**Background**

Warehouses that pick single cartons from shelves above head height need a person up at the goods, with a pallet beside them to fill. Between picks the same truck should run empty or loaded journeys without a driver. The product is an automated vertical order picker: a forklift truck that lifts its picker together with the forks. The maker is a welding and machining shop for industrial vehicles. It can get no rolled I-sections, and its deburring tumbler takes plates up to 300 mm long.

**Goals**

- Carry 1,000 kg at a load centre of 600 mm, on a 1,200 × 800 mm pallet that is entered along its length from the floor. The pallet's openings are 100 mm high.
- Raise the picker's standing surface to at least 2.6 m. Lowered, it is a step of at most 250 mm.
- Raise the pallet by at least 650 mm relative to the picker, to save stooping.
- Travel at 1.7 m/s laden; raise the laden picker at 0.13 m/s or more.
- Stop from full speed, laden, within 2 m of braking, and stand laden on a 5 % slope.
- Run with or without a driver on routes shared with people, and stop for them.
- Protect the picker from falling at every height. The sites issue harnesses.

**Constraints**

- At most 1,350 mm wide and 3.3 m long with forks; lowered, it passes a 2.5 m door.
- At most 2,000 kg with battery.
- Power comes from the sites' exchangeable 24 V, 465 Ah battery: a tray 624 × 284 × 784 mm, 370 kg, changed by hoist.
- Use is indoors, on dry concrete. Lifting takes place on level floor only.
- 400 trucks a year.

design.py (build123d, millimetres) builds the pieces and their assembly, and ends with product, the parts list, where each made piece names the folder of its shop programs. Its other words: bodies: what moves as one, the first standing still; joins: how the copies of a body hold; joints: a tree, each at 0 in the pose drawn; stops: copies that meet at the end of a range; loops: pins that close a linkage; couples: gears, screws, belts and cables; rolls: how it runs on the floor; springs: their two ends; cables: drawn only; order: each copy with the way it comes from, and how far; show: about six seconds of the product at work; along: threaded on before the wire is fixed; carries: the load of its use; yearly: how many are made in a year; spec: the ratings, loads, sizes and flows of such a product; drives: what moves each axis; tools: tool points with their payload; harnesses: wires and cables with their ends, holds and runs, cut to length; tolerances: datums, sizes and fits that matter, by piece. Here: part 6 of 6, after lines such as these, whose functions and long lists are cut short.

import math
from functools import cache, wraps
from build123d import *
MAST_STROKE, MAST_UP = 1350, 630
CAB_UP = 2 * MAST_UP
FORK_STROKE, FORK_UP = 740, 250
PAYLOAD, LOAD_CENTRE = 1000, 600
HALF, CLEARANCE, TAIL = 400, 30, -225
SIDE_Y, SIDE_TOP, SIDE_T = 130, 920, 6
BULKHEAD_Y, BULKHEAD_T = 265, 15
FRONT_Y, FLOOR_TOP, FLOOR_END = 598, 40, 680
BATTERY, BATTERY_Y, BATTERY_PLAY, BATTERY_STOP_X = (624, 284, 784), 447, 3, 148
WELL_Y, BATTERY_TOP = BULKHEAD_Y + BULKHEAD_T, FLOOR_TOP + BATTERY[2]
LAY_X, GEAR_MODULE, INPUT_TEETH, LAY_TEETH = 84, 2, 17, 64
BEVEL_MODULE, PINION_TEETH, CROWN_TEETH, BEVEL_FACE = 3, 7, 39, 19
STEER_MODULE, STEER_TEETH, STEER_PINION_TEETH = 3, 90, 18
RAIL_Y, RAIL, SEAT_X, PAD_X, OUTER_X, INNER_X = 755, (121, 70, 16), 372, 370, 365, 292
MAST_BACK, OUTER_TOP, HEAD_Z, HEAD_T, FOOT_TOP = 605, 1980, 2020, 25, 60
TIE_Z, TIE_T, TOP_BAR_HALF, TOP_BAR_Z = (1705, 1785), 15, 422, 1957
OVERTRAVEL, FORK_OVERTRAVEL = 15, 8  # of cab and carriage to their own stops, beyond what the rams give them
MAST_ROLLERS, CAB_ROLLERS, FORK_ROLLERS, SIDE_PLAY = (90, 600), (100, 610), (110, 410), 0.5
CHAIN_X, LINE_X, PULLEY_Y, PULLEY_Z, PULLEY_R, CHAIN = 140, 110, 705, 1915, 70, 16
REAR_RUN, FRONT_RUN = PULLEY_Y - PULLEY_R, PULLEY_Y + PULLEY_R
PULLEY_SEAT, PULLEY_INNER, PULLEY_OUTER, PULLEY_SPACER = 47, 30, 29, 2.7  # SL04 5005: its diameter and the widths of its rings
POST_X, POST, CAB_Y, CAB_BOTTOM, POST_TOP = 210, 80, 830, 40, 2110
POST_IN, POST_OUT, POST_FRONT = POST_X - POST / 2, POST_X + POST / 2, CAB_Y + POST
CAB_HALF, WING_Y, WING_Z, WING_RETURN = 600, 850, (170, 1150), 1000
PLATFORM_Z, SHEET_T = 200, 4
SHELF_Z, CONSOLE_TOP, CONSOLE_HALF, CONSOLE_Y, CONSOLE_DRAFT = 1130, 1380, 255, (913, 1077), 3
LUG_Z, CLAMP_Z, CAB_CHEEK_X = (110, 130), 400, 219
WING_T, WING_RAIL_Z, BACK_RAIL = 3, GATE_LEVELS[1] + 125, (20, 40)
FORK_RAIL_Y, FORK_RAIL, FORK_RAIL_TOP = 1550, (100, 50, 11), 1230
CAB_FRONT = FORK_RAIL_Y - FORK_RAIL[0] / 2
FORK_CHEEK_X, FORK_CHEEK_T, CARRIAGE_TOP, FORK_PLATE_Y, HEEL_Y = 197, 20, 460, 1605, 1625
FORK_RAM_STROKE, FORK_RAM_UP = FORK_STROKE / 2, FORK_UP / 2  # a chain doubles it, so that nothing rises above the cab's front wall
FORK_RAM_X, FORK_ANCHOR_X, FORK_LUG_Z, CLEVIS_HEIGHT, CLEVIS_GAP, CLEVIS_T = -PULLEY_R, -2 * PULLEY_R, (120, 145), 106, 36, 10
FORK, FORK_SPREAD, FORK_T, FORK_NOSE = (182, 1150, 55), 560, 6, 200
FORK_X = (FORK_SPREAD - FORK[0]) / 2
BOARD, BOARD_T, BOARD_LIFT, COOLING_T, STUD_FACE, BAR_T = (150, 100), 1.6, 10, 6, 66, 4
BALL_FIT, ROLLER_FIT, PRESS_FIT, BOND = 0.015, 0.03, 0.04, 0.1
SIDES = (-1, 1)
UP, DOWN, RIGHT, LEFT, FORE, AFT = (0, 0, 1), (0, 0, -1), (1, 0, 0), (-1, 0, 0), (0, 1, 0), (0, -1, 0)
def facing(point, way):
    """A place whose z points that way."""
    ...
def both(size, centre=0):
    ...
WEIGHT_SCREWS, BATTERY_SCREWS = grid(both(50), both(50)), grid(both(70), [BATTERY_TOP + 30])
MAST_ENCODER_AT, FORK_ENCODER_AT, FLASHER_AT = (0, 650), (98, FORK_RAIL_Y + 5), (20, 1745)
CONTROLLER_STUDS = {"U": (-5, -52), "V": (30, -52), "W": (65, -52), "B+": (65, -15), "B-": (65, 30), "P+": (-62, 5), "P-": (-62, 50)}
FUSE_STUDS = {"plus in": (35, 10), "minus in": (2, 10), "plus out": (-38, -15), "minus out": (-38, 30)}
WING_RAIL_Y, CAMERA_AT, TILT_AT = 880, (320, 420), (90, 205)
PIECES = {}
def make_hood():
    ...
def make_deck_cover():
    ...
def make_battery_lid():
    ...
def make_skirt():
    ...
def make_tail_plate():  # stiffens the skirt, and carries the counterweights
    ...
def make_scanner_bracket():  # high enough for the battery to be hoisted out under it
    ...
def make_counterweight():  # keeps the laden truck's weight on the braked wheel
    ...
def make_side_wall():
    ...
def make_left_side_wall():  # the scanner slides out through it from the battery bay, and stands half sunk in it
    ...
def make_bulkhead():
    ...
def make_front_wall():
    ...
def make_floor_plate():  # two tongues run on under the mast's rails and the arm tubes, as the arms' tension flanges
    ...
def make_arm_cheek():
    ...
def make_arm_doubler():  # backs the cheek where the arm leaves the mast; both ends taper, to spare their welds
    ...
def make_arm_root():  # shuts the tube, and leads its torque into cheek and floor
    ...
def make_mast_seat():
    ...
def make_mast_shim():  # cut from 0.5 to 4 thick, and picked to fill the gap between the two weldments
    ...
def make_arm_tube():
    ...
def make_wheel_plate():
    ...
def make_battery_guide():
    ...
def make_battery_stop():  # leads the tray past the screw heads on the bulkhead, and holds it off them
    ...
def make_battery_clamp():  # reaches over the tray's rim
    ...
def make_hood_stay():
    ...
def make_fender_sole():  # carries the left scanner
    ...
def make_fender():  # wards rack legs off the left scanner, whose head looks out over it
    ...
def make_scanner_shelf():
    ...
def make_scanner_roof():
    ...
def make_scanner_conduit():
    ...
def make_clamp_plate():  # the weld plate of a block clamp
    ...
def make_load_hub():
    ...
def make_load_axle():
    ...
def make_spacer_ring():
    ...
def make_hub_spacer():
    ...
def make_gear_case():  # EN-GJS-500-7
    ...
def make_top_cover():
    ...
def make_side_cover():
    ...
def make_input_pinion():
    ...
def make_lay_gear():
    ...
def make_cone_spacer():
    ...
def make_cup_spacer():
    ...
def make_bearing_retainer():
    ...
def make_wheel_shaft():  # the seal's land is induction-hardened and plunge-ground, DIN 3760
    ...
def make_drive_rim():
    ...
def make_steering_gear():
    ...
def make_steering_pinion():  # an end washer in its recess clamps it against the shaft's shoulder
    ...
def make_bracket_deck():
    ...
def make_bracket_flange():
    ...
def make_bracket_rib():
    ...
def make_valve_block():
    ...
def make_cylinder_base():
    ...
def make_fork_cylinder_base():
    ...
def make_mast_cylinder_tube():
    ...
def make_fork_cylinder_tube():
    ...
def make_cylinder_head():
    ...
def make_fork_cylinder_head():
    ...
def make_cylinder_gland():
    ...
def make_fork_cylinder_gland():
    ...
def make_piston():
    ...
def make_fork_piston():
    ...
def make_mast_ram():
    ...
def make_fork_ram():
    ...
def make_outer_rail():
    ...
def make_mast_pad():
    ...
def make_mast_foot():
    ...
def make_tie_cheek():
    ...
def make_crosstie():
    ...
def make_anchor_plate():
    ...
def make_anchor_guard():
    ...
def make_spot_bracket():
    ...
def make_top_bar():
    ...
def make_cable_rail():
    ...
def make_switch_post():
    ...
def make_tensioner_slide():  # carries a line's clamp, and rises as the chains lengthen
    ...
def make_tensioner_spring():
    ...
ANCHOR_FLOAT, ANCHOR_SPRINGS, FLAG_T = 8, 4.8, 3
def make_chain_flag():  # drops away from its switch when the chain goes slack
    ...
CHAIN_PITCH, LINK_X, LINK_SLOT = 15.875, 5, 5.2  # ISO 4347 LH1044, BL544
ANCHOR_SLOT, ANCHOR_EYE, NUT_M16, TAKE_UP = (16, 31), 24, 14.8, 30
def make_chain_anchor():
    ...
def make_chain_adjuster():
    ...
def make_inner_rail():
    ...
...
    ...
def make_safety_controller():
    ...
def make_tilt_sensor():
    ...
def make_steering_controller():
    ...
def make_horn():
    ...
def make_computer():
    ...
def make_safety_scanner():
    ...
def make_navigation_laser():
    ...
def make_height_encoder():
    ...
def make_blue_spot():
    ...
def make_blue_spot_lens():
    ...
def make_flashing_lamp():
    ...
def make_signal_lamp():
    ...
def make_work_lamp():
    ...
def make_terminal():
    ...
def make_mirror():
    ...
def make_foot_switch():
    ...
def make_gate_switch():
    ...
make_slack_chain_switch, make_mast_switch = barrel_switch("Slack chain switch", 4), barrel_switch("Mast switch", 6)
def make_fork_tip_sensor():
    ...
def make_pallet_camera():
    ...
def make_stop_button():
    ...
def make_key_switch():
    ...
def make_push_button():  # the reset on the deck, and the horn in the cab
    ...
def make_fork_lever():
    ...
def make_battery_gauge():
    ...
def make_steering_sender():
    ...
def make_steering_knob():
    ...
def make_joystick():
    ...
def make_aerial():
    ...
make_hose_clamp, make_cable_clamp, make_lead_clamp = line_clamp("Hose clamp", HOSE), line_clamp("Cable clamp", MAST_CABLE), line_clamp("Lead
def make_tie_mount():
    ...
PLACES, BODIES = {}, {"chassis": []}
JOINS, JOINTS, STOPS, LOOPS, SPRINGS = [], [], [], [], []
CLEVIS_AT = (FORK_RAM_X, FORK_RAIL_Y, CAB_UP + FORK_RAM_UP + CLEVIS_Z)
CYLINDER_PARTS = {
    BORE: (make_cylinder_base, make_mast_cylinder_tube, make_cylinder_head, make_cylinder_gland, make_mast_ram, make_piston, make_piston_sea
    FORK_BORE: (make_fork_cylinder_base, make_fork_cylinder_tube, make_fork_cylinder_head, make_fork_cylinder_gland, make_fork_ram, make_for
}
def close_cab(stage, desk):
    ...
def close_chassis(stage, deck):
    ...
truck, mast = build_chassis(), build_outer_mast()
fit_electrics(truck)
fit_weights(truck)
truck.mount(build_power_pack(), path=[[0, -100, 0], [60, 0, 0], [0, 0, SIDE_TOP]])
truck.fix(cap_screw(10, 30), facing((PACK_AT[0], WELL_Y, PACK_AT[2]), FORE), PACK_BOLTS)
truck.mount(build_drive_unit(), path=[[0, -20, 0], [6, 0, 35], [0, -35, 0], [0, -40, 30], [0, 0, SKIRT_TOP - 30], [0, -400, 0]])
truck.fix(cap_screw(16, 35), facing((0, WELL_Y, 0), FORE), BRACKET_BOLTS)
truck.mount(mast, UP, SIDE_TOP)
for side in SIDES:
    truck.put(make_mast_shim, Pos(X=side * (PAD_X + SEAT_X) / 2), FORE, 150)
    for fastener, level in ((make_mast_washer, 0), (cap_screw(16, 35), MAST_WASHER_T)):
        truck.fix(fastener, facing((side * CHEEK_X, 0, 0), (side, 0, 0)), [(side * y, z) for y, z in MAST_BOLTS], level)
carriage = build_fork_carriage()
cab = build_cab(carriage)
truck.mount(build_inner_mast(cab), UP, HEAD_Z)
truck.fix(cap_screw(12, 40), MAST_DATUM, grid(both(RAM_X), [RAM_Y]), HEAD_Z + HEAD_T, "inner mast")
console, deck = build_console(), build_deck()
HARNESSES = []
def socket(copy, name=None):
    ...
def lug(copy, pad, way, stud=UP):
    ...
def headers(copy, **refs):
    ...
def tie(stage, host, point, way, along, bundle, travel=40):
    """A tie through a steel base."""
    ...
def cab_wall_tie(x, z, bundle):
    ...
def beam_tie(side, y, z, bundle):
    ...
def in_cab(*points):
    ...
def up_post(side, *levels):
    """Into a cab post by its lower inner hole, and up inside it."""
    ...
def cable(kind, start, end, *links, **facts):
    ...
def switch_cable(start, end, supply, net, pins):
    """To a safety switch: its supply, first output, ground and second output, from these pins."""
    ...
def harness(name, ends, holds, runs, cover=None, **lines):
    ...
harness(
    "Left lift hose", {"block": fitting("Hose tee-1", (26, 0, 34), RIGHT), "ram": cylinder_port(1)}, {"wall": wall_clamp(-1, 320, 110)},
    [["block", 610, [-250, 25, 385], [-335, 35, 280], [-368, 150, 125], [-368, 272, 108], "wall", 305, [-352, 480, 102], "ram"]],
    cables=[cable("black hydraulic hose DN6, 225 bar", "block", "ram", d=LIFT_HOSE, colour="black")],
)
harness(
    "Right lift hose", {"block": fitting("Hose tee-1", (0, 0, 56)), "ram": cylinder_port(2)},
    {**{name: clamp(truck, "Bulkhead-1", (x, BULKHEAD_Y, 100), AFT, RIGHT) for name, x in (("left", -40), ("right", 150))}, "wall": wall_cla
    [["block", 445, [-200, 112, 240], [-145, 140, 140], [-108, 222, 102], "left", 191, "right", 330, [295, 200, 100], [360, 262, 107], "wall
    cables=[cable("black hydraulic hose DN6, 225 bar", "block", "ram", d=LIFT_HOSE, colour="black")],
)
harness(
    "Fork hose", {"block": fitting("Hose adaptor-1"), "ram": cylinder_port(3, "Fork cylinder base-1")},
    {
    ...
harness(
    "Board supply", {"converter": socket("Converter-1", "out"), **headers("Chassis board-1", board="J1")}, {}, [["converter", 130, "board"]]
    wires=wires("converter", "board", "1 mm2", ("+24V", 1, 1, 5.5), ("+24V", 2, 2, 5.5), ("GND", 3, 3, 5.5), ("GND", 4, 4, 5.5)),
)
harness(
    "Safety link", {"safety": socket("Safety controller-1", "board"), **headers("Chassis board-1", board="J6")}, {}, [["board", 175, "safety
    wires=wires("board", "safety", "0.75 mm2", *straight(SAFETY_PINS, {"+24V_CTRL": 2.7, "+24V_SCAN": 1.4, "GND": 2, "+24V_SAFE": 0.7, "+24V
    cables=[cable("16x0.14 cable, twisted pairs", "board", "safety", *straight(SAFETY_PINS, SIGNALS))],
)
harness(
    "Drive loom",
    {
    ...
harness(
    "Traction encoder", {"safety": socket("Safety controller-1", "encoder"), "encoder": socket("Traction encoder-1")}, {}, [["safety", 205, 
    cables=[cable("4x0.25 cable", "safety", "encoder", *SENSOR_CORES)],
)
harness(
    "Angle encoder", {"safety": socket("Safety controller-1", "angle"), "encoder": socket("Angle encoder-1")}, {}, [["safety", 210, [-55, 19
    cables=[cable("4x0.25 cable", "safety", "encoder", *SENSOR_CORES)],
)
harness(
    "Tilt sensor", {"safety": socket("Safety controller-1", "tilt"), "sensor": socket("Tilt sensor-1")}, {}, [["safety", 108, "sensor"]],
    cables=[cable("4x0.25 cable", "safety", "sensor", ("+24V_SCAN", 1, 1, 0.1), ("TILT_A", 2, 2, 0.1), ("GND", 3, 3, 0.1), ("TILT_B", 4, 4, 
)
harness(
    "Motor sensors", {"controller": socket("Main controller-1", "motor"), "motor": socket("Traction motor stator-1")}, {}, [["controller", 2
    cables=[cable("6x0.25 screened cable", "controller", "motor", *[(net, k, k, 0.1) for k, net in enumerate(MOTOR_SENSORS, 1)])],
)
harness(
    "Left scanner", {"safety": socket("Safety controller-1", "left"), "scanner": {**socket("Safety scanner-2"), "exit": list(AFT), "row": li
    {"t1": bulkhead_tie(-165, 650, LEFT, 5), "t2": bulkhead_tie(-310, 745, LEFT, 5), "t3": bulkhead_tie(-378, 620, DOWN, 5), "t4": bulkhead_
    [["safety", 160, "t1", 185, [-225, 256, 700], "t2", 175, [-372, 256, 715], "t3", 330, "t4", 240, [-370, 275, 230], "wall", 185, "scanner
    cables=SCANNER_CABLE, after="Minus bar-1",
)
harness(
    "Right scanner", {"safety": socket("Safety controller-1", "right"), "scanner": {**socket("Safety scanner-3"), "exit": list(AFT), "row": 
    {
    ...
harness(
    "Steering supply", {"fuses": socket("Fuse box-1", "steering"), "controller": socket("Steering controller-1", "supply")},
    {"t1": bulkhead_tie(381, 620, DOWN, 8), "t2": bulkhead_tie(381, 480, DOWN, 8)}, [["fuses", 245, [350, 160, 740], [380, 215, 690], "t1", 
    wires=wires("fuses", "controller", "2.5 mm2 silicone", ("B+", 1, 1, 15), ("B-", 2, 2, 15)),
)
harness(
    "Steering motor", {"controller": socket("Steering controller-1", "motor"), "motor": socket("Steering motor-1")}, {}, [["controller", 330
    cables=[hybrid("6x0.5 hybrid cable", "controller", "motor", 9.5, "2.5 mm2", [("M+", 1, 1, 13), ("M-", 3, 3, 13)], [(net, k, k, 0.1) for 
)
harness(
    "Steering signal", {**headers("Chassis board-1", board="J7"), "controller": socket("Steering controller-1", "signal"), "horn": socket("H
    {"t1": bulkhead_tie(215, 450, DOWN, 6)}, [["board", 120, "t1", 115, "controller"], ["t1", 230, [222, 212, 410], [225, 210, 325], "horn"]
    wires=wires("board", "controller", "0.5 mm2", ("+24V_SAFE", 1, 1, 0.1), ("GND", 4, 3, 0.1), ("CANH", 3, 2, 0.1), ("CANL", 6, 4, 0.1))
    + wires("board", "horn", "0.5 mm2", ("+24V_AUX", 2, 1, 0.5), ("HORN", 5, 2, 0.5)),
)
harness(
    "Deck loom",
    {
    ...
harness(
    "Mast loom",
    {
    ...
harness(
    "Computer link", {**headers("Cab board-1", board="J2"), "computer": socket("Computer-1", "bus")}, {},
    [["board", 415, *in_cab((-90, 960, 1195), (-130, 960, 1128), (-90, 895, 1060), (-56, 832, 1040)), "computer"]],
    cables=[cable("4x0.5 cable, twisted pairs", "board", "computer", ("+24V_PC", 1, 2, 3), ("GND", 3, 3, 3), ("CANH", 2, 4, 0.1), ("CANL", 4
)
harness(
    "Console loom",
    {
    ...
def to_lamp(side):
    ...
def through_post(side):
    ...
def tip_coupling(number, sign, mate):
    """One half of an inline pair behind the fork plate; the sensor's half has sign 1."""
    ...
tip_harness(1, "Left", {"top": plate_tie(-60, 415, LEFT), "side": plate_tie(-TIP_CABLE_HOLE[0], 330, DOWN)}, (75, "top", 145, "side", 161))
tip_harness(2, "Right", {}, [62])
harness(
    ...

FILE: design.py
    {
        "board": {**headers("Cab board-1", board="J4")["board"], "fitted_in_place": True},
        "pedal": socket("Foot switch-1"), "left": socket("Gate switch-1"), "right": socket("Gate switch-2"), "height": socket("Height encoder-2"),
        **{f"tip{k}": tip_coupling(k, -1, f"{hand} fork tip.loom") for k, hand in enumerate(("Left", "Right"), 1)},
    },
    {
        "shelf": tie(cab, "Console shelf-1", (-40, 920, SHELF_Z - SHEET_T), DOWN, AFT, 14), **{f"down{k}": cab_wall_tie(-20, z, 11) for k, z in enumerate((960, 620, 290), 1)},
        "beam1": beam_tie(1, 1020, 100, 9), "beam2": beam_tie(1, 1340, 100, 9),
        **{f"front{k}": tie(cab, "Front panel-1", (x, CAB_FRONT, z), FORE, along, 7) for k, (x, z, along) in enumerate(((0, 240, UP), (0, 440, UP), (0, 640, UP), (56, 640, DOWN)), 1)},
        "cheek": tie(carriage, "Carriage cheek-2", (FORK_CHEEK_X - FORK_CHEEK_T, FORK_RAIL_Y - 26, 330), LEFT, UP, 7),
        **{f"top{k}": tie(cab, f"Wing panel-{k}", (s * 285, WING_Y + WING_T, 930), FORE, DOWN, 5) for k, s in enumerate(SIDES, 1)},
        **{f"wing{k}": tie(cab, f"Wing rail-{k}", (s * 310, WING_RAIL_Y + 20, WING_RAIL_Z), FORE, DOWN, 5) for k, s in enumerate(SIDES, 1)},
        **{f"{name}{k}": tie(cab, f"Wing panel-{k}", (s * 310, WING_Y + WING_T, z), FORE, DOWN, 5) for k, s in enumerate(SIDES, 1) for name, z in (("panel", 545), ("foot", 335))},
    },
    [
        {"via": ["board", 385, *in_cab((-110, 1012, 1205), (-155, 1018, 1128), (-100, 1005, 1085)), "shelf"], "cover": "ties"},
        {"via": ["shelf", 205, "down1", 342, "down2", 332, "down3"], "cover": "tape"}, ["down3", 230, *in_cab((-30, 900, 216)), "pedal"],
        ["down3", 390, *in_cab((40, 880, 140)), "beam1", 330, "beam2", 285, *in_cab((40, 1470, 95), (18, 1510, 82)), "height"],
        ["beam2", 355, *in_cab((60, 1470, 110), (25, 1512, 140)), "front1", 201, "front2", 201, "front3", 115, *in_cab((28, 1509, 680)), "front4", 600, *in_cab((110, 1517, 335)), "cheek"],
        ["cheek", 175, "tip1"], ["cheek", 125, "tip2"],
        ["shelf", 405, *through_post(-1), *in_cab((-283, 870, 1020)), "top1", 195, "wing1", 218, "panel1", 212, "foot1", 240, *in_cab((-370, 895, 270)), "left"],
        ["shelf", 478, *through_post(1), *in_cab((283, 870, 1020)), "top2", 195, "wing2", 218, "panel2", 212, "foot2", 240, *in_cab((370, 895, 270)), "right"],
    ],
    cables=[
        cable("4x0.25 cable", "board", "pedal", ("TEST_A", 1, 1, 0.1), ("PEDAL_A", 2, 2, 0.1), ("TEST_B", 13, 3, 0.1), ("PEDAL_B", 14, 4, 0.1)),
        switch_cable("board", "left", "+24V_SENS", "LEFT_GATE", (7, 3, 19, 15)),
        switch_cable("board", "right", "+24V_SENS", "RIGHT_GATE", (8, 4, 20, 16)),
        cable("4x0.14 robot cable", "board", "tip1", ("+24V_SENS", 9, 1, 0.1), ("TEST_A", 6, 2, 0.1), ("GND", 21, 3, 0.1), ("LEFT_TIP", 5, 4, 0.1), d=3.6),
        cable("4x0.14 robot cable", "board", "tip2", ("+24V_SENS", 10, 1, 0.1), ("TEST_B", 18, 2, 0.1), ("GND", 22, 3, 0.1), ("RIGHT_TIP", 17, 4, 0.1), d=3.6),
        cable("3x0.25 cable", "board", "height", ("+24V_SENS", 11, 1, 0.1), ("GND", 23, 2, 0.1), ("FORK_HEIGHT", 12, 3, 0.1)),
    ],
)
harness(
    "Roof lamps", {**headers("Cab board-1", board="J5"), "left": socket("Work lamp-1"), "right": socket("Work lamp-2"), "signal": socket("Signal lamp-1")},
    {"shelf": tie(cab, "Console shelf-1", (30, 940, SHELF_Z - SHEET_T), DOWN, AFT, 11)},
    [
        ["board", 395, *in_cab((100, 1030, 1205), (155, 1025, 1128), (95, 1020, 1085)), "shelf"],
        ["shelf", 1430, *up_post(-1, 1880), *to_lamp(-1), "left"], ["shelf", 1370, *up_post(1, 1880), *to_lamp(1), "right"],
        ["shelf", 1525, *up_post(-1, 1880), *in_cab((-POST_X, 890, POST_TOP), (-150, 905, 2160)), "signal"],
    ],
    cables=[
        cable("2x0.5 cable", "board", "left", ("+24V_AUX", 1, 1, 0.5), ("LEFT_LAMP", 4, 2, 0.5)),
        cable("2x0.5 cable", "board", "right", ("+24V_AUX", 2, 1, 0.5), ("RIGHT_LAMP", 5, 2, 0.5)),
        cable("2x0.5 cable", "board", "signal", ("+24V_AUX", 3, 1, 0.15), ("SIGNAL_LAMP", 6, 2, 0.15)),
    ],
)
DATA_CABLE = [cable("Cat6 cable with power", "computer", "unit", d=6, amps=1.1)]
harness(
    "Terminal cable", {"computer": socket("Computer-1", "terminal"), "unit": socket("Terminal-1")}, {"post": tie(cab, "Cab post-2", (POST_OUT, 892, 1340), RIGHT, UP, 6)},
    [["computer", 610, *in_cab((75, 832, 1040)), *through_post(1), *in_cab((298, 885, 1110), (275, 895, 1190)), "post", 200, "unit"]], cables=DATA_CABLE,
)
harness(
    "Laser cable", {"computer": socket("Computer-1", "laser"), "unit": socket("Navigation laser-1")}, {"roof": tie(cab, "Roof plate-1", (POST_X, 1020, POST_TOP + SHEET_T), UP, FORE, 6)},
    [["computer", 1500, *in_cab((50, 832, 1050)), *up_post(1, 1880), *in_cab((POST_X, 890, POST_TOP), (POST_X, 930, 2148)), "roof", 275, *in_cab((150, 1080, 2125), (50, 1085, 2130)), "unit"]], cables=DATA_CABLE,
)
harness(
    "Camera cable", {"computer": socket("Computer-1", "camera"), "unit": socket("Pallet camera-1")},
    {**{f"down{k}": cab_wall_tie(45, z, 6) for k, z in enumerate((960, 620, 290), 1)}, "beam1": beam_tie(1, 1020, BEAM_HOLE[1], 6), "beam2": beam_tie(1, 1270, BEAM_HOLE[1], 6)},
    [
        ["computer", 205, *in_cab((8, 830, 1045)), "down1", 342, "down2", 332, "down3", 305, *in_cab((90, 885, 180)), "beam1", 260, "beam2"],
        ["beam2", 530, *in_cab((130, 1365, BEAM_HOLE[1]), (POST_IN, *BEAM_HOLE), (POST_OUT, *BEAM_HOLE), (320, 1450, 168), (*CAMERA_HOLE, PLATFORM_Z + 5)), "unit"],
    ],
    cables=DATA_CABLE,
)
harness(
    "Aerial cable", {"computer": socket("Computer-1", "aerial"), "unit": socket("Aerial-1")}, {},
    [["computer", 1415, *in_cab((25, 832, 1062)), *up_post(1, 1900), *in_cab((POST_IN, 872, POST_HOLES[1]), (132, 920, 2000)), "unit"]], cables=[cable("coax", "computer", "unit", d=2.8)],
)

# ---------------------------------------------------------------- power
PAD_LEVEL = STUD_FACE - COOLING_T + 6
for phase, x in zip("UVW", PHASE_X):
    harness(
        f"Phase {phase}", {"controller": lug("Main controller-1", (*CONTROLLER_STUDS[phase], PAD_LEVEL), AFT), "motor": lug("Traction motor stator-1", (x, MOTOR_STUD_Y, MOTOR_STUD_Z), UP, FORE)}, {},
        [["controller", 195, "motor"]], wires=[[phase, "controller.1", "motor.1", "25 mm2 silicone orange", 130]],
    )
harness(
    "Pump plus", {"controller": lug("Main controller-1", (*CONTROLLER_STUDS["P+"], PAD_LEVEL), LEFT), "motor": lug("Pump motor-1", (*PUMP_STUDS[0], PUMP_MOTOR_LENGTH + 6), RIGHT)}, {},
    [["controller", 165, "motor"]], wires=[["P+", "controller.1", "motor.1", "35 mm2 silicone red", 160]],
)
harness(
    "Pump minus", {"controller": lug("Main controller-1", (*CONTROLLER_STUDS["P-"], PAD_LEVEL), LEFT), "motor": lug("Pump motor-1", (*PUMP_STUDS[1], PUMP_MOTOR_LENGTH + 6), RIGHT)}, {},
    [["controller", 200, "motor"]], wires=[["P-", "controller.1", "motor.1", "35 mm2 silicone black", 160]],
)
battery = truck.put(make_battery, Pos(0, BATTERY_Y, FLOOR_TOP), UP, SIDE_TOP - FLOOR_TOP + 5, beyond=(2 * HALF, 0, 0), rests="Floor plate-1")
truck.steps[-1]["path"].insert(1, [0, -22, 0])  # on the hook it is swung clear of the tail scanner
truck.put(make_battery_clamp, Pos(0, WELL_Y, BATTERY_TOP), UP, 150)
truck.fix(make_hood_washer, facing((0, WELL_Y + 6, 0), FORE), BATTERY_SCREWS)
truck.fix(cap_screw(8, 20), facing((0, WELL_Y + 6, 0), FORE), BATTERY_SCREWS, 1.6)
harness(
    "Battery lead", {"battery": socket(battery), **{pole: lug("Fuse box-1", (*FUSE_STUDS[pole + " in"], STUD_FACE + 6), FORE) for pole in ("plus", "minus")}}, {},
    [["battery", 255, [270, 272, 876], "plus"], ["battery", 250, [245, 272, 876], "minus"]],
    wires=[["B+", "battery.1", "plus.1", "50 mm2 silicone red", 175], ["B-", "battery.2", "minus.1", "50 mm2 silicone black", 175]],
)
close_cab(truck, console)
close_chassis(truck, deck)


def lift_chain(x, anchor):
    """A leaf chain BL544, from the crosstie over a pulley to the foot of the cab."""
    z = PULLEY_Z + MAST_UP
    turns = [math.radians(a) for a in range(0, 181, 45)]
    over = [["inner mast", [x, PULLEY_Y - PULLEY_R * math.cos(a), z + PULLEY_R * math.sin(a)], [0, math.sin(a), math.cos(a)]] for a in turns]
    pin = ANCHOR_EYE + CHAIN_PITCH
    ends = [[anchor, [x, REAR_RUN, TIE_Z[0] + TIE_T + ANCHOR_FLOAT + pin], list(UP)], ["cab", [x, FRONT_RUN, CAB_UP + LUG_Z[1] + NUT_M16 + TAKE_UP + pin], list(DOWN)]]
    return {"d": CHAIN - 1, "finish": "blackened steel", "through": [ends[0], *over, ends[1]]}


def fork_chain():
    """The same chain, from the stool over the ram's pulley to the carriage."""
    x, y, z = CLEVIS_AT
    over = [["fork ram", [x - PULLEY_R * math.cos(a), y, z + CLEVIS_HEIGHT + PULLEY_R * math.sin(a)], [math.sin(a), 0, math.cos(a)]] for a in map(math.radians, range(0, 181, 45))]
    pin = CAB_UP + ANCHOR_EYE + CHAIN_PITCH
    ends = [["cab", [FORK_ANCHOR_X, y, ANCHOR_STOOL_TOP + pin], list(UP)], ["forks", [0, y, FORK_UP + FORK_LUG_Z[1] + NUT_M16 + TAKE_UP + pin], list(DOWN)]]
    return {"d": CHAIN - 1, "finish": "blackened steel", "through": [ends[0], *over, ends[1]]}


def draw_wire(fixed, moving, at, low, high):
    return {"d": 1, "finish": "stainless steel", "through": [[fixed, [*at, low], list(UP)], [moving, [*at, high], list(UP)]]}


if __name__ == "__main__":
    assembly = Compound(children=[
        PLACES["Floor plate"][0] * make_floor_plate(),  # Floor plate-1
        *[place * make_battery_guide() for place in PLACES["Battery guide"]],  # Battery guide
        PLACES["Bulkhead"][0] * make_bulkhead(),  # Bulkhead-1
        *[place * make_battery_stop() for place in PLACES["Battery stop"]],  # Battery stop
        PLACES["Front wall"][0] * make_front_wall(),  # Front wall-1
        PLACES["Left side wall"][0] * make_left_side_wall(),  # Left side wall-1
        PLACES["Side wall"][0] * make_side_wall(),  # Side wall-1
        PLACES["Skirt"][0] * make_skirt(),  # Skirt-1
        PLACES["Tail plate"][0] * make_tail_plate(),  # Tail plate-1
        *[place * make_arm_cheek() for place in PLACES["Arm cheek"]],  # Arm cheek
        *[place * make_mast_seat() for place in PLACES["Mast seat"]],  # Mast seat
        *[place * make_arm_doubler() for place in PLACES["Arm doubler"]],  # Arm doubler
        *[place * make_arm_root() for place in PLACES["Arm root"]],  # Arm root
        *[place * make_arm_tube() for place in PLACES["Arm tube"]],  # Arm tube
        *[place * make_wheel_plate() for place in PLACES["Wheel plate"]],  # Wheel plate
        *[place * make_hood_stay() for place in PLACES["Hood stay"]],  # Hood stay
        PLACES["Fender sole"][0] * make_fender_sole(),  # Fender sole-1
        PLACES["Fender"][0] * make_fender(),  # Fender-1
        PLACES["Scanner shelf"][0] * make_scanner_shelf(),  # Scanner shelf-1
        PLACES["Scanner roof"][0] * make_scanner_roof(),  # Scanner roof-1
        PLACES["Scanner conduit"][0] * make_scanner_conduit(),  # Scanner conduit-1
        *[place * edging("Bulkhead", BULKHEAD_T)() for place in PLACES["Bulkhead edging"]],  # Bulkhead edging
        PLACES["Battery edging"][0] * edging("Battery", BULKHEAD_T)(),  # Battery edging-1
        *[place * edging("Front wall", SIDE_T)() for place in PLACES["Front wall edging"]],  # Front wall edging
        PLACES["Scanner edging"][0] * edging("Scanner", SIDE_T)(),  # Scanner edging-1
        *[place * make_load_hub() for place in PLACES["Load hub"]],  # Load hub
        *[place * make_load_tyre() for place in PLACES["Load tyre"]],  # Load tyre
        *[place * make_load_bearing_inner() for place in PLACES["Load bearing inner ring"]],  # Load bearing inner ring
        *[place * make_load_bearing_outer() for place in PLACES["Load bearing outer ring"]],  # Load bearing outer ring
        *[place * make_hub_spacer() for place in PLACES["Hub spacer"]],  # Hub spacer
        *[place * make_spacer_ring() for place in PLACES["Spacer ring"]],  # Spacer ring
        *[place * make_axle_shim() for place in PLACES["Axle shim"]],  # Axle shim
        *[place * make_load_axle() for place in PLACES["Load axle"]],  # Load axle
        *[place * button_screw(5, 12)() for place in PLACES["Button screw M5x12 with nylon patch"]],  # Button screw M5x12 with nylon patch
        *[place * make_circlip() for place in PLACES["Circlip"]],  # Circlip
        PLACES["Mast foot"][0] * make_mast_foot(),  # Mast foot-1
        *[place * make_outer_rail() for place in PLACES["Outer rail"]],  # Outer rail
        PLACES["Anchor plate"][0] * make_anchor_plate(),  # Anchor plate-1
        PLACES["Crosstie"][0] * make_crosstie(),  # Crosstie-1
        *[place * make_mast_pad() for place in PLACES["Mast pad"]],  # Mast pad
        *[place * make_tie_cheek() for place in PLACES["Tie cheek"]],  # Tie cheek
        *[place * make_cable_rail() for place in PLACES["Cable rail"]],  # Cable rail
        PLACES["Top bar"][0] * make_top_bar(),  # Top bar-1
        PLACES["Switch post"][0] * make_switch_post(),  # Switch post-1
        PLACES["Scanner bracket"][0] * make_scanner_bracket(),  # Scanner bracket-1
        *[place * tube_plug(25, 25, 2.5)() for place in PLACES["Tube plug 25x25x2.5"]],  # Tube plug 25x25x2.5
        *[place * make_cylinder_base() for place in PLACES["Cylinder base"]],  # Cylinder base
        *[place * make_mast_cylinder_tube() for place in PLACES["Mast cylinder tube"]],  # Mast cylinder tube
        *[place * make_cylinder_head() for place in PLACES["Cylinder head"]],  # Cylinder head
        *[place * make_breather() for place in PLACES["Breather"]],  # Breather
        *[place * make_mast_ram() for place in PLACES["Mast ram"]],  # Mast ram
        *[place * make_piston() for place in PLACES["Piston"]],  # Piston
        *[place * make_piston_seal() for place in PLACES["Piston seal"]],  # Piston seal
        *[place * make_cylinder_gland() for place in PLACES["Cylinder gland"]],  # Cylinder gland
        *[place * make_wiper() for place in PLACES["Wiper"]],  # Wiper
        *[place * cap_screw(10, 35)() for place in PLACES["Cap screw M10x35"]],  # Cap screw M10x35
        *[place * make_burst_valve() for place in PLACES["Burst valve"]],  # Burst valve
        *[place * make_bleed_valve() for place in PLACES["Bleed valve"]],  # Bleed valve
        *[place * make_chain_anchor() for place in PLACES["Chain anchor"]],  # Chain anchor
        *[place * make_chain_end_link() for place in PLACES["Chain end link"]],  # Chain end link
        *[place * make_chain_pin() for place in PLACES["Chain pin"]],  # Chain pin
        *[place * make_chain_pin_clip() for place in PLACES["Chain pin clip"]],  # Chain pin clip
        *[place * make_anchor_springs() for place in PLACES["Anchor springs"]],  # Anchor springs
        *[place * make_anchor_nut() for place in PLACES["Anchor nut"]],  # Anchor nut
        *[place * make_chain_flag() for place in PLACES["Chain flag"]],  # Chain flag
        *[place * make_slack_chain_switch() for place in PLACES["Slack chain switch"]],  # Slack chain switch
        *[place * make_switch_nut() for place in PLACES["Switch nut"]],  # Switch nut
        *[place * make_tensioner_slide() for place in PLACES["Tensioner slide"]],  # Tensioner slide
        *[place * make_tensioner_spring() for place in PLACES["Tensioner spring"]],  # Tensioner spring
        *[place * make_tensioner_guide() for place in PLACES["Tensioner guide"]],  # Tensioner guide
        *[place * make_hose_clamp() for place in PLACES["Hose clamp"]],  # Hose clamp
        *[place * cap_screw(5, 35)() for place in PLACES["Cap screw M5x35"]],  # Cap screw M5x35
        *[place * make_cable_clamp() for place in PLACES["Cable clamp"]],  # Cable clamp
        PLACES["Mast switch"][0] * make_mast_switch(),  # Mast switch-1
        *[place * make_safety_scanner() for place in PLACES["Safety scanner"]],  # Safety scanner
        *[place * button_screw(5, 10)() for place in PLACES["Button screw M5x10 with nylon patch"]],  # Button screw M5x10 with nylon patch
        PLACES["Anchor guard"][0] * make_anchor_guard(),  # Anchor guard-1
        *[place * make_height_encoder() for place in PLACES["Height encoder"]],  # Height encoder
        PLACES["Flashing lamp"][0] * make_flashing_lamp(),  # Flashing lamp-1
        PLACES["Spot bracket"][0] * make_spot_bracket(),  # Spot bracket-1
        PLACES["Blue spot"][0] * make_blue_spot(),  # Blue spot-1
        PLACES["Blue spot lens"][0] * make_blue_spot_lens(),  # Blue spot lens-1
        *[place * make_hood_washer() for place in PLACES["Hood washer"]],  # Hood washer
        *[place * cap_screw(8, 20)() for place in PLACES["Cap screw M8x20"]],  # Cap screw M8x20
        PLACES["Cooling plate"][0] * make_cooling_plate(),  # Cooling plate-1
        PLACES["Main controller"][0] * make_main_controller(),  # Main controller-1
        *[place * cap_screw(6, 20)() for place in PLACES["Cap screw M6x20"]],  # Cap screw M6x20
        *[place * make_contactor() for place in PLACES["Contactor"]],  # Contactor
        PLACES["Fuse box"][0] * make_fuse_box(),  # Fuse box-1
        PLACES["Converter"][0] * make_converter(),  # Converter-1
        PLACES["Safety controller"][0] * make_safety_controller(),  # Safety controller-1
        PLACES["Steering controller"][0] * make_steering_controller(),  # Steering controller-1
        PLACES["Horn"][0] * make_horn(),  # Horn-1
        *[place * make_board_spacer() for place in PLACES["Board spacer"]],  # Board spacer
        PLACES["Chassis board"][0] * make_chassis_board(),  # Chassis board-1
        *[place * button_screw(4, 8)() for place in PLACES["Button screw M4x8 with nylon patch"]],  # Button screw M4x8 with nylon patch
        *[place * make_plus_bar() for place in PLACES["Plus bar"]],  # Plus bar
        *[place * make_nut() for place in PLACES["Lock nut M8"]],  # Lock nut M8
        PLACES["Minus bar"][0] * make_minus_bar(),  # Minus bar-1
        *[place * make_counterweight() for place in PLACES["Counterweight"]],  # Counterweight
        *[place * cap_screw(8, 25)() for place in PLACES["Cap screw M8x25"]],  # Cap screw M8x25
        PLACES["Valve block"][0] * make_valve_block(),  # Valve block-1
        *[place * make_lift_valve() for place in PLACES["Lift valve"]],  # Lift valve
        PLACES["Lowering valve"][0] * make_lowering_valve(),  # Lowering valve-1
        PLACES["Relief valve"][0] * make_relief_valve(),  # Relief valve-1
        PLACES["Check valve"][0] * make_check_valve(),  # Check valve-1
        PLACES["Fork relief valve"][0] * make_fork_relief_valve(),  # Fork relief valve-1
        *[place * make_expander_plug() for place in PLACES["Expander plug"]],  # Expander plug
        PLACES["Pressure sensor"][0] * make_pressure_sensor(),  # Pressure sensor-1
        PLACES["Hose adaptor"][0] * make_hose_adaptor(),  # Hose adaptor-1
        PLACES["Hose tee"][0] * make_hose_tee(),  # Hose tee-1
        PLACES["Pump motor"][0] * make_pump_motor(),  # Pump motor-1
        PLACES["Tank o ring"][0] * make_tank_o_ring(),  # Tank o ring-1
        PLACES["Pump o ring"][0] * make_pump_o_ring(),  # Pump o ring-1
        PLACES["Gear pump"][0] * make_gear_pump(),  # Gear pump-1
        *[place * cap_screw(8, 80)() for place in PLACES["Cap screw M8x80"]],  # Cap screw M8x80
        *[place * make_return_pipe() for place in PLACES["Return pipe"]],  # Return pipe
        PLACES["Oil tank"][0] * make_oil_tank(),  # Oil tank-1
        PLACES["Tank clamp"][0] * make_tank_clamp(),  # Tank clamp-1
        *[place * cap_screw(10, 30)() for place in PLACES["Cap screw M10x30"]],  # Cap screw M10x30
        PLACES["Gear case"][0] * make_gear_case(),  # Gear case-1
        PLACES["Bevel pinion"][0] * make_bevel_pinion(),  # Bevel pinion-1
        PLACES["Pinion shims"][0] * make_pinion_shims(),  # Pinion shims-1
        *[place * make_lay_bearing_inner() for place in PLACES["Lay bearing inner ring"]],  # Lay bearing inner ring
        *[place * make_lay_bearing_outer() for place in PLACES["Lay bearing outer ring"]],  # Lay bearing outer ring
        PLACES["Cone spacer"][0] * make_cone_spacer(),  # Cone spacer-1
        PLACES["Cup spacer"][0] * make_cup_spacer(),  # Cup spacer-1
        *[place * make_gear_key() for place in PLACES["Key 6x28"]],  # Key 6x28
        PLACES["Bearing retainer"][0] * make_bearing_retainer(),  # Bearing retainer-1
        PLACES["Lay gear"][0] * make_lay_gear(),  # Lay gear-1
        PLACES["Layshaft locknut"][0] * make_layshaft_locknut(),  # Layshaft locknut-1
        PLACES["Wheel bearing inner ring"][0] * make_wheel_bearing_inner(),  # Wheel bearing inner ring-1
        PLACES["Wheel bearing outer ring"][0] * make_wheel_bearing_outer(),  # Wheel bearing outer ring-1
        PLACES["Wheel seal"][0] * make_wheel_seal(),  # Wheel seal-1
        PLACES["Wheel shaft"][0] * make_wheel_shaft(),  # Wheel shaft-1
        PLACES["Crown shims"][0] * make_crown_shims(),  # Crown shims-1
        PLACES["Key 8x63"][0] * make_crown_key(),  # Key 8x63-1
        PLACES["Crown gear"][0] * make_crown_gear(),  # Crown gear-1
        PLACES["Preload shims"][0] * make_preload_shims(),  # Preload shims-1
        PLACES["Side cover"][0] * make_side_cover(),  # Side cover-1
        PLACES["Cover o ring"][0] * make_cover_o_ring(),  # Cover o ring-1
        PLACES["Cover bearing inner ring"][0] * make_cover_bearing_inner(),  # Cover bearing inner ring-1
        PLACES["Cover bearing outer ring"][0] * make_cover_bearing_outer(),  # Cover bearing outer ring-1
        PLACES["Wheel shaft locknut"][0] * make_wheel_shaft_locknut(),  # Wheel shaft locknut-1
        PLACES["Sealing cap"][0] * make_sealing_cap(),  # Sealing cap-1
        PLACES["Oil plug"][0] * make_oil_plug(),  # Oil plug-1
        PLACES["Filler plug"][0] * make_filler_plug(),  # Filler plug-1
        PLACES["Input pinion"][0] * make_input_pinion(),  # Input pinion-1
        *[place * make_dowel() for place in PLACES["Dowel"]],  # Dowel
        PLACES["Top cover"][0] * make_top_cover(),  # Top cover-1
        PLACES["Input bearing inner ring"][0] * make_input_bearing_inner(),  # Input bearing inner ring-1
        PLACES["Input bearing outer ring"][0] * make_input_bearing_outer(),  # Input bearing outer ring-1
        PLACES["Bore circlip"][0] * make_bore_circlip(),  # Bore circlip-1
        PLACES["Input seal"][0] * make_input_seal(),  # Input seal-1
        PLACES["Steering gear"][0] * make_steering_gear(),  # Steering gear-1
        PLACES["Slewing inner ring"][0] * make_slewing_inner_ring(),  # Slewing inner ring-1
        PLACES["Slewing outer ring"][0] * make_slewing_outer_ring(),  # Slewing outer ring-1
        *[place * cap_screw(10, 50)() for place in PLACES["Cap screw M10x50"]],  # Cap screw M10x50
        PLACES["Drive rim"][0] * make_drive_rim(),  # Drive rim-1
        PLACES["Drive tyre"][0] * make_drive_tyre(),  # Drive tyre-1
        *[place * cap_screw(10, 25)() for place in PLACES["Cap screw M10x25"]],  # Cap screw M10x25
        PLACES["Bracket deck"][0] * make_bracket_deck(),  # Bracket deck-1
        PLACES["Bracket flange"][0] * make_bracket_flange(),  # Bracket flange-1
        *[place * make_bracket_rib() for place in PLACES["Bracket rib"]],  # Bracket rib
        *[place * make_bracket_dowel() for place in PLACES["Bracket dowel"]],  # Bracket dowel
        *[place * make_small_key() for place in PLACES["Key 6x20"]],  # Key 6x20
        PLACES["Traction motor stator"][0] * make_traction_motor_stator(),  # Traction motor stator-1
        PLACES["Traction motor rotor"][0] * make_traction_motor_rotor(),  # Traction motor rotor-1
        PLACES["Brake body"][0] * make_brake_body(),  # Brake body-1
        PLACES["Brake disc"][0] * make_brake_disc(),  # Brake disc-1
        *[place * cap_screw(6, 60)() for place in PLACES["Cap screw M6x60"]],  # Cap screw M6x60
        PLACES["Traction encoder"][0] * make_traction_encoder(),  # Traction encoder-1
        PLACES["Steering motor"][0] * make_steering_motor(),  # Steering motor-1
        PLACES["Steering motor shaft"][0] * make_steering_motor_shaft(),  # Steering motor shaft-1
        PLACES["Steering pinion"][0] * make_steering_pinion(),  # Steering pinion-1
        PLACES["End washer"][0] * make_end_washer(),  # End washer-1
        *[place * button_screw(6, 16)() for place in PLACES["Button screw M6x16 with nylon patch"]],  # Button screw M6x16 with nylon patch
        PLACES["Angle encoder"][0] * make_angle_encoder(),  # Angle encoder-1

        PLACES["Angle encoder pinion"][0] * make_angle_encoder_pinion(),  # Angle encoder pinion-1
        PLACES["Tilt sensor"][0] * make_tilt_sensor(),  # Tilt sensor-1
        *[place * cap_screw(16, 35)() for place in PLACES["Cap screw M16x35"]],  # Cap screw M16x35
        *[place * make_mast_shim() for place in PLACES["Mast shim"]],  # Mast shim
        *[place * make_mast_washer() for place in PLACES["Mast washer"]],  # Mast washer
        PLACES["Fork plate"][0] * make_fork_plate(),  # Fork plate-1
        *[place * make_carriage_cheek() for place in PLACES["Carriage cheek"]],  # Carriage cheek
        PLACES["Carriage lug"][0] * make_carriage_lug(),  # Carriage lug-1
        PLACES["Wire tab"][0] * make_wire_tab(),  # Wire tab-1
        *[place * make_fork() for place in PLACES["Fork"]],  # Fork
        *[place * make_fork_sole() for place in PLACES["Fork sole"]],  # Fork sole
        *[place * make_fork_shoe() for place in PLACES["Fork shoe"]],  # Fork shoe
        *[place * make_short_stub() for place in PLACES["Short stub"]],  # Short stub
        *[place * make_fork_roller_hub() for place in PLACES["Fork roller hub"]],  # Fork roller hub
        *[place * make_fork_roller_ring() for place in PLACES["Fork roller ring"]],  # Fork roller ring
        *[place * make_fork_roller_shims() for place in PLACES["Fork roller shims"]],  # Fork roller shims
        *[place * make_fork_roller_carrier() for place in PLACES["Fork roller carrier"]],  # Fork roller carrier
        *[place * make_heel_grommet() for place in PLACES["Heel grommet"]],  # Heel grommet
        *[place * make_fork_tip_sensor() for place in PLACES["Fork tip sensor"]],  # Fork tip sensor
        *[place * button_screw(4, 12)() for place in PLACES["Button screw M4x12 with nylon patch"]],  # Button screw M4x12 with nylon patch
        *[place * make_chain_adjuster() for place in PLACES["Chain adjuster"]],  # Chain adjuster
        PLACES["Centre wall"][0] * make_centre_wall(),  # Centre wall-1
        PLACES["Chain lug"][0] * make_chain_lug(),  # Chain lug-1
        PLACES["Clamp bar"][0] * make_clamp_bar(),  # Clamp bar-1
        *[place * make_cab_post() for place in PLACES["Cab post"]],  # Cab post
        *[place * make_post_doubler() for place in PLACES["Post doubler"]],  # Post doubler
        *[place * make_cab_cheek() for place in PLACES["Cab cheek"]],  # Cab cheek
        *[place * make_cheek_gusset() for place in PLACES["Cheek gusset"]],  # Cheek gusset
        *[place * make_floor_beam() for place in PLACES["Floor beam"]],  # Floor beam
        *[place * make_beam_gusset() for place in PLACES["Beam gusset"]],  # Beam gusset
        PLACES["End plate"][0] * make_end_plate(),  # End plate-1
        PLACES["Fork lift foot"][0] * make_fork_lift_foot(),  # Fork lift foot-1
        *[place * make_fork_rail() for place in PLACES["Fork rail"]],  # Fork rail
        *[place * make_outrigger() for place in PLACES["Outrigger"]],  # Outrigger
        PLACES["Platform"][0] * make_platform(),  # Platform-1
        PLACES["Front panel"][0] * make_front_panel(),  # Front panel-1
        PLACES["Cylinder steady"][0] * make_cylinder_steady(),  # Cylinder steady-1
        *[place * make_stool_leg() for place in PLACES["Stool leg"]],  # Stool leg
        PLACES["Anchor stool"][0] * make_anchor_stool(),  # Anchor stool-1
        *[place * make_gate_post() for place in PLACES["Gate post"]],  # Gate post
        *[place * make_gate_pin() for place in PLACES["Gate pin"]],  # Gate pin
        *[place * make_wing_rail() for place in PLACES["Wing rail"]],  # Wing rail
        *[place * make_back_rail() for place in PLACES["Back rail"]],  # Back rail
        *[place * make_wing_panel() for place in PLACES["Wing panel"]],  # Wing panel
        *[place * make_front_rail() for place in PLACES["Front rail"]],  # Front rail
        *[place * make_knee_rail() for place in PLACES["Knee rail"]],  # Knee rail
        *[place * make_toe_board() for place in PLACES["Toe board"]],  # Toe board
        *[place * make_gate_keeper() for place in PLACES["Gate keeper"]],  # Gate keeper
        PLACES["Grab handle"][0] * make_grab_handle(),  # Grab handle-1
        PLACES["Console shelf"][0] * make_console_shelf(),  # Console shelf-1
        *[place * make_console_post() for place in PLACES["Console post"]],  # Console post
        PLACES["Header"][0] * make_header(),  # Header-1
        PLACES["Lanyard eye"][0] * make_lanyard_eye(),  # Lanyard eye-1
        *[place * make_roof_arm() for place in PLACES["Roof arm"]],  # Roof arm
        PLACES["Roof edge"][0] * make_roof_edge(),  # Roof edge-1
        PLACES["Lamp bar"][0] * make_lamp_bar(),  # Lamp bar-1
        PLACES["Roof plate"][0] * make_roof_plate(),  # Roof plate-1
        *[place * make_roller_stub() for place in PLACES["Roller stub"]],  # Roller stub
        *[place * make_roller_hub() for place in PLACES["Roller hub"]],  # Roller hub
        *[place * make_roller_ring() for place in PLACES["Roller ring"]],  # Roller ring
        *[place * make_roller_shims() for place in PLACES["Roller shims"]],  # Roller shims
        *[place * make_roller_carrier() for place in PLACES["Roller carrier"]],  # Roller carrier
        *[place * tube_plug(40, 25, 4)() for place in PLACES["Tube plug 40x25x4"]],  # Tube plug 40x25x4
        *[place * tube_plug(40, 40, 5)() for place in PLACES["Tube plug 40x40x5"]],  # Tube plug 40x40x5
        *[place * tube_plug(40, 80, 4)() for place in PLACES["Tube plug 40x80x4"]],  # Tube plug 40x80x4
        *[place * make_loom_grommet() for place in PLACES["Loom grommet"]],  # Loom grommet
        *[place * make_grommet() for place in PLACES["Grommet"]],  # Grommet
        PLACES["Loom edging"][0] * edging("Loom", SHEET_T)(),  # Loom edging-1
        PLACES["Hose edging"][0] * edging("Hose", SHEET_T)(),  # Hose edging-1
        PLACES["Mast cable edging"][0] * edging("Mast cable", SHEET_T)(),  # Mast cable edging-1
        *[place * edging("Shelf", SHEET_T)() for place in PLACES["Shelf edging"]],  # Shelf edging
        *[place * edging("Roof", SHEET_T)() for place in PLACES["Roof edging"]],  # Roof edging
        PLACES["Floor grommet"][0] * make_floor_grommet(),  # Floor grommet-1
        PLACES["Fork cylinder base"][0] * make_fork_cylinder_base(),  # Fork cylinder base-1
        PLACES["Fork cylinder tube"][0] * make_fork_cylinder_tube(),  # Fork cylinder tube-1
        PLACES["Fork cylinder head"][0] * make_fork_cylinder_head(),  # Fork cylinder head-1
        PLACES["Fork ram"][0] * make_fork_ram(),  # Fork ram-1
        PLACES["Fork piston"][0] * make_fork_piston(),  # Fork piston-1
        PLACES["Fork piston seal"][0] * make_fork_piston_seal(),  # Fork piston seal-1
        PLACES["Fork cylinder gland"][0] * make_fork_cylinder_gland(),  # Fork cylinder gland-1
        PLACES["Clevis foot"][0] * make_clevis_foot(),  # Clevis foot-1
        *[place * make_clevis_lug() for place in PLACES["Clevis lug"]],  # Clevis lug
        *[place * cap_screw(12, 40)() for place in PLACES["Cap screw M12x40"]],  # Cap screw M12x40
        *[place * make_chain_pulley() for place in PLACES["Chain pulley"]],  # Chain pulley
        *[place * make_pulley_spacer() for place in PLACES["Pulley spacer"]],  # Pulley spacer
        *[place * make_pulley_bearing_inner() for place in PLACES["Pulley bearing inner ring"]],  # Pulley bearing inner ring
        *[place * make_pulley_bearing_outer() for place in PLACES["Pulley bearing outer ring"]],  # Pulley bearing outer ring
        PLACES["Clevis pin"][0] * make_clevis_pin(),  # Clevis pin-1
        *[place * make_gate_switch() for place in PLACES["Gate switch"]],  # Gate switch
        PLACES["Floor mat"][0] * make_floor_mat(),  # Floor mat-1
        PLACES["Foot switch"][0] * make_foot_switch(),  # Foot switch-1
        PLACES["Pallet camera"][0] * make_pallet_camera(),  # Pallet camera-1
        PLACES["Handle grip"][0] * make_handle_grip(),  # Handle grip-1
        PLACES["Computer"][0] * make_computer(),  # Computer-1
        PLACES["Navigation laser"][0] * make_navigation_laser(),  # Navigation laser-1
        PLACES["Signal lamp"][0] * make_signal_lamp(),  # Signal lamp-1
        PLACES["Aerial"][0] * make_aerial(),  # Aerial-1
        *[place * make_panel_nut() for place in PLACES["Panel nut"]],  # Panel nut
        PLACES["Mirror"][0] * make_mirror(),  # Mirror-1
        *[place * make_work_lamp() for place in PLACES["Work lamp"]],  # Work lamp
        *[place * cap_screw(8, 35)() for place in PLACES["Cap screw M8x35"]],  # Cap screw M8x35
        PLACES["Terminal bracket"][0] * make_terminal_bracket(),  # Terminal bracket-1
        PLACES["Terminal"][0] * make_terminal(),  # Terminal-1
        PLACES["Cab board"][0] * make_cab_board(),  # Cab board-1
        PLACES["Head plate"][0] * make_head_plate(),  # Head plate-1
        PLACES["Head rib"][0] * make_head_rib(),  # Head rib-1
        *[place * make_pulley_lug() for place in PLACES["Pulley lug"]],  # Pulley lug
        *[place * make_inner_rail() for place in PLACES["Inner rail"]],  # Inner rail
        PLACES["Inner tie"][0] * make_inner_tie(),  # Inner tie-1
        *[place * make_line_sheave() for place in PLACES["Line sheave"]],  # Line sheave
        *[place * make_pulley_pin() for place in PLACES["Pulley pin"]],  # Pulley pin
        PLACES["Inner foot"][0] * make_inner_foot(),  # Inner foot-1
        *[place * make_stop_screw() for place in PLACES["Countersunk screw M8x25 with nylon patch"]],  # Countersunk screw M8x25 with nylon patch
        PLACES["Console"][0] * make_console(),  # Console-1
        PLACES["Steering sender"][0] * make_steering_sender(),  # Steering sender-1
        PLACES["Steering knob"][0] * make_steering_knob(),  # Steering knob-1
        *[place * make_push_button() for place in PLACES["Push button"]],  # Push button
        *[place * make_stop_button() for place in PLACES["Stop button"]],  # Stop button
        PLACES["Fork lever"][0] * make_fork_lever(),  # Fork lever-1
        PLACES["Joystick"][0] * make_joystick(),  # Joystick-1
        PLACES["Deck cover"][0] * make_deck_cover(),  # Deck cover-1
        PLACES["Key switch"][0] * make_key_switch(),  # Key switch-1
        PLACES["Battery gauge"][0] * make_battery_gauge(),  # Battery gauge-1
        *[place * make_clamp_plate() for place in PLACES["Clamp plate"]],  # Clamp plate
        *[place * make_tie_mount() for place in PLACES["Tie mount"]],  # Tie mount
        *[place * make_lead_clamp() for place in PLACES["Lead clamp"]],  # Lead clamp
        PLACES["Battery"][0] * make_battery(),  # Battery-1
        PLACES["Battery clamp"][0] * make_battery_clamp(),  # Battery clamp-1
        *[place * make_cover_washer() for place in PLACES["Cover washer"]],  # Cover washer
        PLACES["Duct cover"][0] * make_duct_cover(),  # Duct cover-1
        *[place * button_screw(4, 6)() for place in PLACES["Button screw M4x6 with nylon patch"]],  # Button screw M4x6 with nylon patch
        PLACES["Console back"][0] * make_console_back(),  # Console back-1
        *[place * make_screen_washer() for place in PLACES["Screen washer"]],  # Screen washer
        PLACES["Mast screen"][0] * make_mast_screen(),  # Mast screen-1
        PLACES["Knee panel"][0] * make_knee_panel(),  # Knee panel-1
        PLACES["Fork lift cap"][0] * make_fork_lift_cap(),  # Fork lift cap-1
        *[place * make_gate_bar() for place in PLACES["Gate bar"]],  # Gate bar
        *[place * make_kick_plate() for place in PLACES["Kick plate"]],  # Kick plate
        *[place * make_gate_flag() for place in PLACES["Gate flag"]],  # Gate flag
        *[place * make_gate_hub() for place in PLACES["Gate hub"]],  # Gate hub
        *[place * make_gate_bush() for place in PLACES["Gate bush"]],  # Gate bush
        *[place * tube_plug(30, 30, 2)() for place in PLACES["Tube plug 30x30x2"]],  # Tube plug 30x30x2
        *[place * make_gate_washer() for place in PLACES["Gate washer"]],  # Gate washer
        *[place * make_gate_springs() for place in PLACES["Gate springs"]],  # Gate springs
        *[place * make_gate_nut() for place in PLACES["Gate nut"]],  # Gate nut
        *[place * make_gate_link() for place in PLACES["Gate link"]],  # Gate link
        *[place * make_link_pin() for place in PLACES["Link pin"]],  # Link pin
        *[place * make_link_pin_clip() for place in PLACES["Link pin clip"]],  # Link pin clip
        PLACES["Battery lid"][0] * make_battery_lid(),  # Battery lid-1
        PLACES["Hood"][0] * make_hood(),  # Hood-1
        *[place * button_screw(8, 16)() for place in PLACES["Button screw M8x16 with nylon patch"]],  # Button screw M8x16 with nylon patch
    ])

FORK_TOP = CAB_UP + FORK_UP + CLEARANCE + FORK[2]
CAB_RANGE = [-MAST_UP - OVERTRAVEL, MAST_STROKE - MAST_UP + OVERTRAVEL]
product = {
    "name": "Automated order picker forklift truck",
    "yearly": 400,

    "pieces": PIECES,
    "bodies": BODIES,
    # The welds are MAG fillet welds, made in jigs; their beads are not drawn
    # "glue" on the three tyres: their supplier casts the tread onto the primed hub
    # "press" on the keys: they are tapped into P9 seats and drawn size on size; the tube plugs grip by ribs that are not drawn
    "joins": JOINS,
    "joints": [
        {"name": "mast lift", "type": "slide", "on": "chassis", "moves": "inner mast", "at": [0, RAIL_Y, MAST_UP + MAST_ROLLERS[1]], "axis": list(UP), "range": [-MAST_UP, MAST_STROKE - MAST_UP]},
        {"name": "cab lift", "type": "slide", "on": "inner mast", "moves": "cab", "at": [0, RAIL_Y, CAB_UP + CAB_ROLLERS[1]], "axis": list(UP), "range": CAB_RANGE},
        {"name": "fork ram", "type": "slide", "on": "cab", "moves": "fork ram", "at": list(CLEVIS_AT), "axis": list(UP), "range": [-FORK_RAM_UP, FORK_RAM_STROKE - FORK_RAM_UP]},
        {"name": "fork lift", "type": "slide", "on": "cab", "moves": "forks", "at": [0, FORK_RAIL_Y, CAB_UP + FORK_UP + FORK_ROLLERS[1]], "axis": list(UP), "range": [-FORK_UP - FORK_OVERTRAVEL, FORK_STROKE - FORK_UP]},
        *JOINTS,
    ],
    "stops": [
        {"joint": "mast lift", "at": -MAST_UP, "between": ["Head plate-1", "Tie cheek-2"]},
        {"joint": "mast lift", "at": MAST_STROKE - MAST_UP, "between": ["Piston-1", "Cylinder gland-1"]},
        # cab and carriage hang on their chains over the rams' whole stroke, and meet their own stops only if a chain is wrongly set or fails
        {"joint": "cab lift", "at": CAB_RANGE[0], "between": ["Cab cheek-1", "Inner foot-1"]},
        {"joint": "cab lift", "at": CAB_RANGE[1], "between": ["Cab cheek-1", "Head plate-1"]},
        {"joint": "fork lift", "at": -FORK_UP - FORK_OVERTRAVEL, "between": ["Carriage cheek-1", "Fork lift foot-1"]},
        {"joint": "fork ram", "at": -FORK_RAM_UP, "between": ["Clevis foot-1", "Fork cylinder gland-1"]},
        {"joint": "fork ram", "at": FORK_RAM_STROKE - FORK_RAM_UP, "between": ["Fork piston-1", "Fork cylinder gland-1"]},
        *STOPS,
    ],
    "tolerances": {"Chain pulley": {"features": [{"at": [(PULLEY_SEAT - ROLLER_FIT) / 2, 0, 0], "size": "JS7"}]}},
    "loops": LOOPS,
    "springs": SPRINGS,
    "couples": [
        {"follows": "cab lift", "drive": "mast lift", "ratio": 1, "cable": True},  # the two leaf chains
        {"follows": "fork lift", "drive": "fork ram", "ratio": 2, "cable": True},
        {"follows": "steering pinion", "drive": "steering", "ratio": -STEER_TEETH / STEER_PINION_TEETH, "between": ["Steering pinion-1", "Steering gear-1"]},
        {"follows": "angle pinion", "drive": "steering", "ratio": -STEER_TEETH / STEER_PINION_TEETH, "between": ["Angle encoder pinion-1", "Steering gear-1"]},
        {"follows": "layshaft", "drive": "drive wheel", "ratio": -CROWN_TEETH / PINION_TEETH, "between": ["Bevel pinion-1", "Crown gear-1"]},
        {"follows": "traction rotor", "drive": "layshaft", "ratio": -LAY_TEETH / INPUT_TEETH, "between": ["Input pinion-1", "Lay gear-1"]},
    ],
    "drives": [
        {"joint": "drive wheel", "by": ["Traction motor stator-1", "Traction motor rotor-1"], "rated": 140, "peak": 400, "speed": 847, "brake": True, "with": "steering"},
        {"joint": "steering", "by": ["Steering motor-1", "Steering motor shaft-1"], "rated": 180, "peak": 360, "speed": 60},
        # The mast's pistons of 40 mm at 140 bar and 180 at its relief valve, the forks' of 50 mm at 125 and 140. The mast's figures are for both its cylinders, of which one is named
        # "brake": the lifts have none, the shut seat valves hold them
        {"joint": "mast lift", "by": ["Mast cylinder tube-1", "Piston-1"], "rated": 35000, "peak": 45000, "speed": 75, "brake": True},
        {"joint": "fork ram", "by": ["Fork cylinder tube-1", "Fork piston-1"], "rated": 24500, "peak": 27400, "speed": 75, "brake": True},
    ],
    "tools": [{"on": "Fork-2", "at": [FORK_X, HEEL_Y + LOAD_CENTRE, FORK_TOP], "payload_kg": PAYLOAD}],  # both forks share it
    "carries": [{"on": ["Fork-1", "Fork-2"], "newtons": PAYLOAD * 9.81}, {"on": ["Platform-1"], "newtons": 1000}],
    "rolls": {"along": list(FORE), "wheels": [["drive wheel", "Drive tyre-1"], ["left load wheel", "Load tyre-1"], ["right load wheel", "Load tyre-2"]]},
    "cables": [
        *[lift_chain(x, f"{hand} chain anchor") for x, hand in zip(both(CHAIN_X), ("left", "right"))],
        fork_chain(),
        draw_wire("chassis", "inner mast", MAST_ENCODER_AT, TIE_Z[0] + TIE_T + 62, HEAD_Z + MAST_UP),
        draw_wire("cab", "forks", FORK_ENCODER_AT, CAB_UP + FOOT_TOP + 62, CAB_UP + FORK_UP + WIRE_TAB_Z),
    ],
    "harnesses": HARNESSES,
    "order": truck.steps,
    "show": [
        {"move": {"mast lift": -MAST_UP, "fork ram": -FORK_RAM_UP, "steering": 45, "steering knob": 180}, "seconds": 1.5},
        {"move": {"steering": 0, "steering knob": 0}, "seconds": 0.5},
        {"move": {"roll": 700}, "seconds": 1},
        {"move": {"fork ram": 200}, "seconds": 0.8},
        {"move": {"roll": 0, "mast lift": 600}, "seconds": 1.7},
        {"move": {"mast lift": 0, "fork ram": 0}, "seconds": 1},
    ],
    # The mass is an estimate for this class of truck, with its battery. Laden, the braked wheel carries 5.7 kN: the truck stops from 1.7 m/s
    # in 1.6 m and parks on a slope of 7 %. It would tip under 2200 kg; the forks' relief valve opens at 1300, the mast's at 1750. It lifts on level floors only.
    "spec": {"grams": 1600000, "volts": 24, "loads": [{"in": tube, "bar": 180} for tube in ("Mast cylinder tube-1", "Mast cylinder tube-2", "Fork cylinder tube-1")]},
}
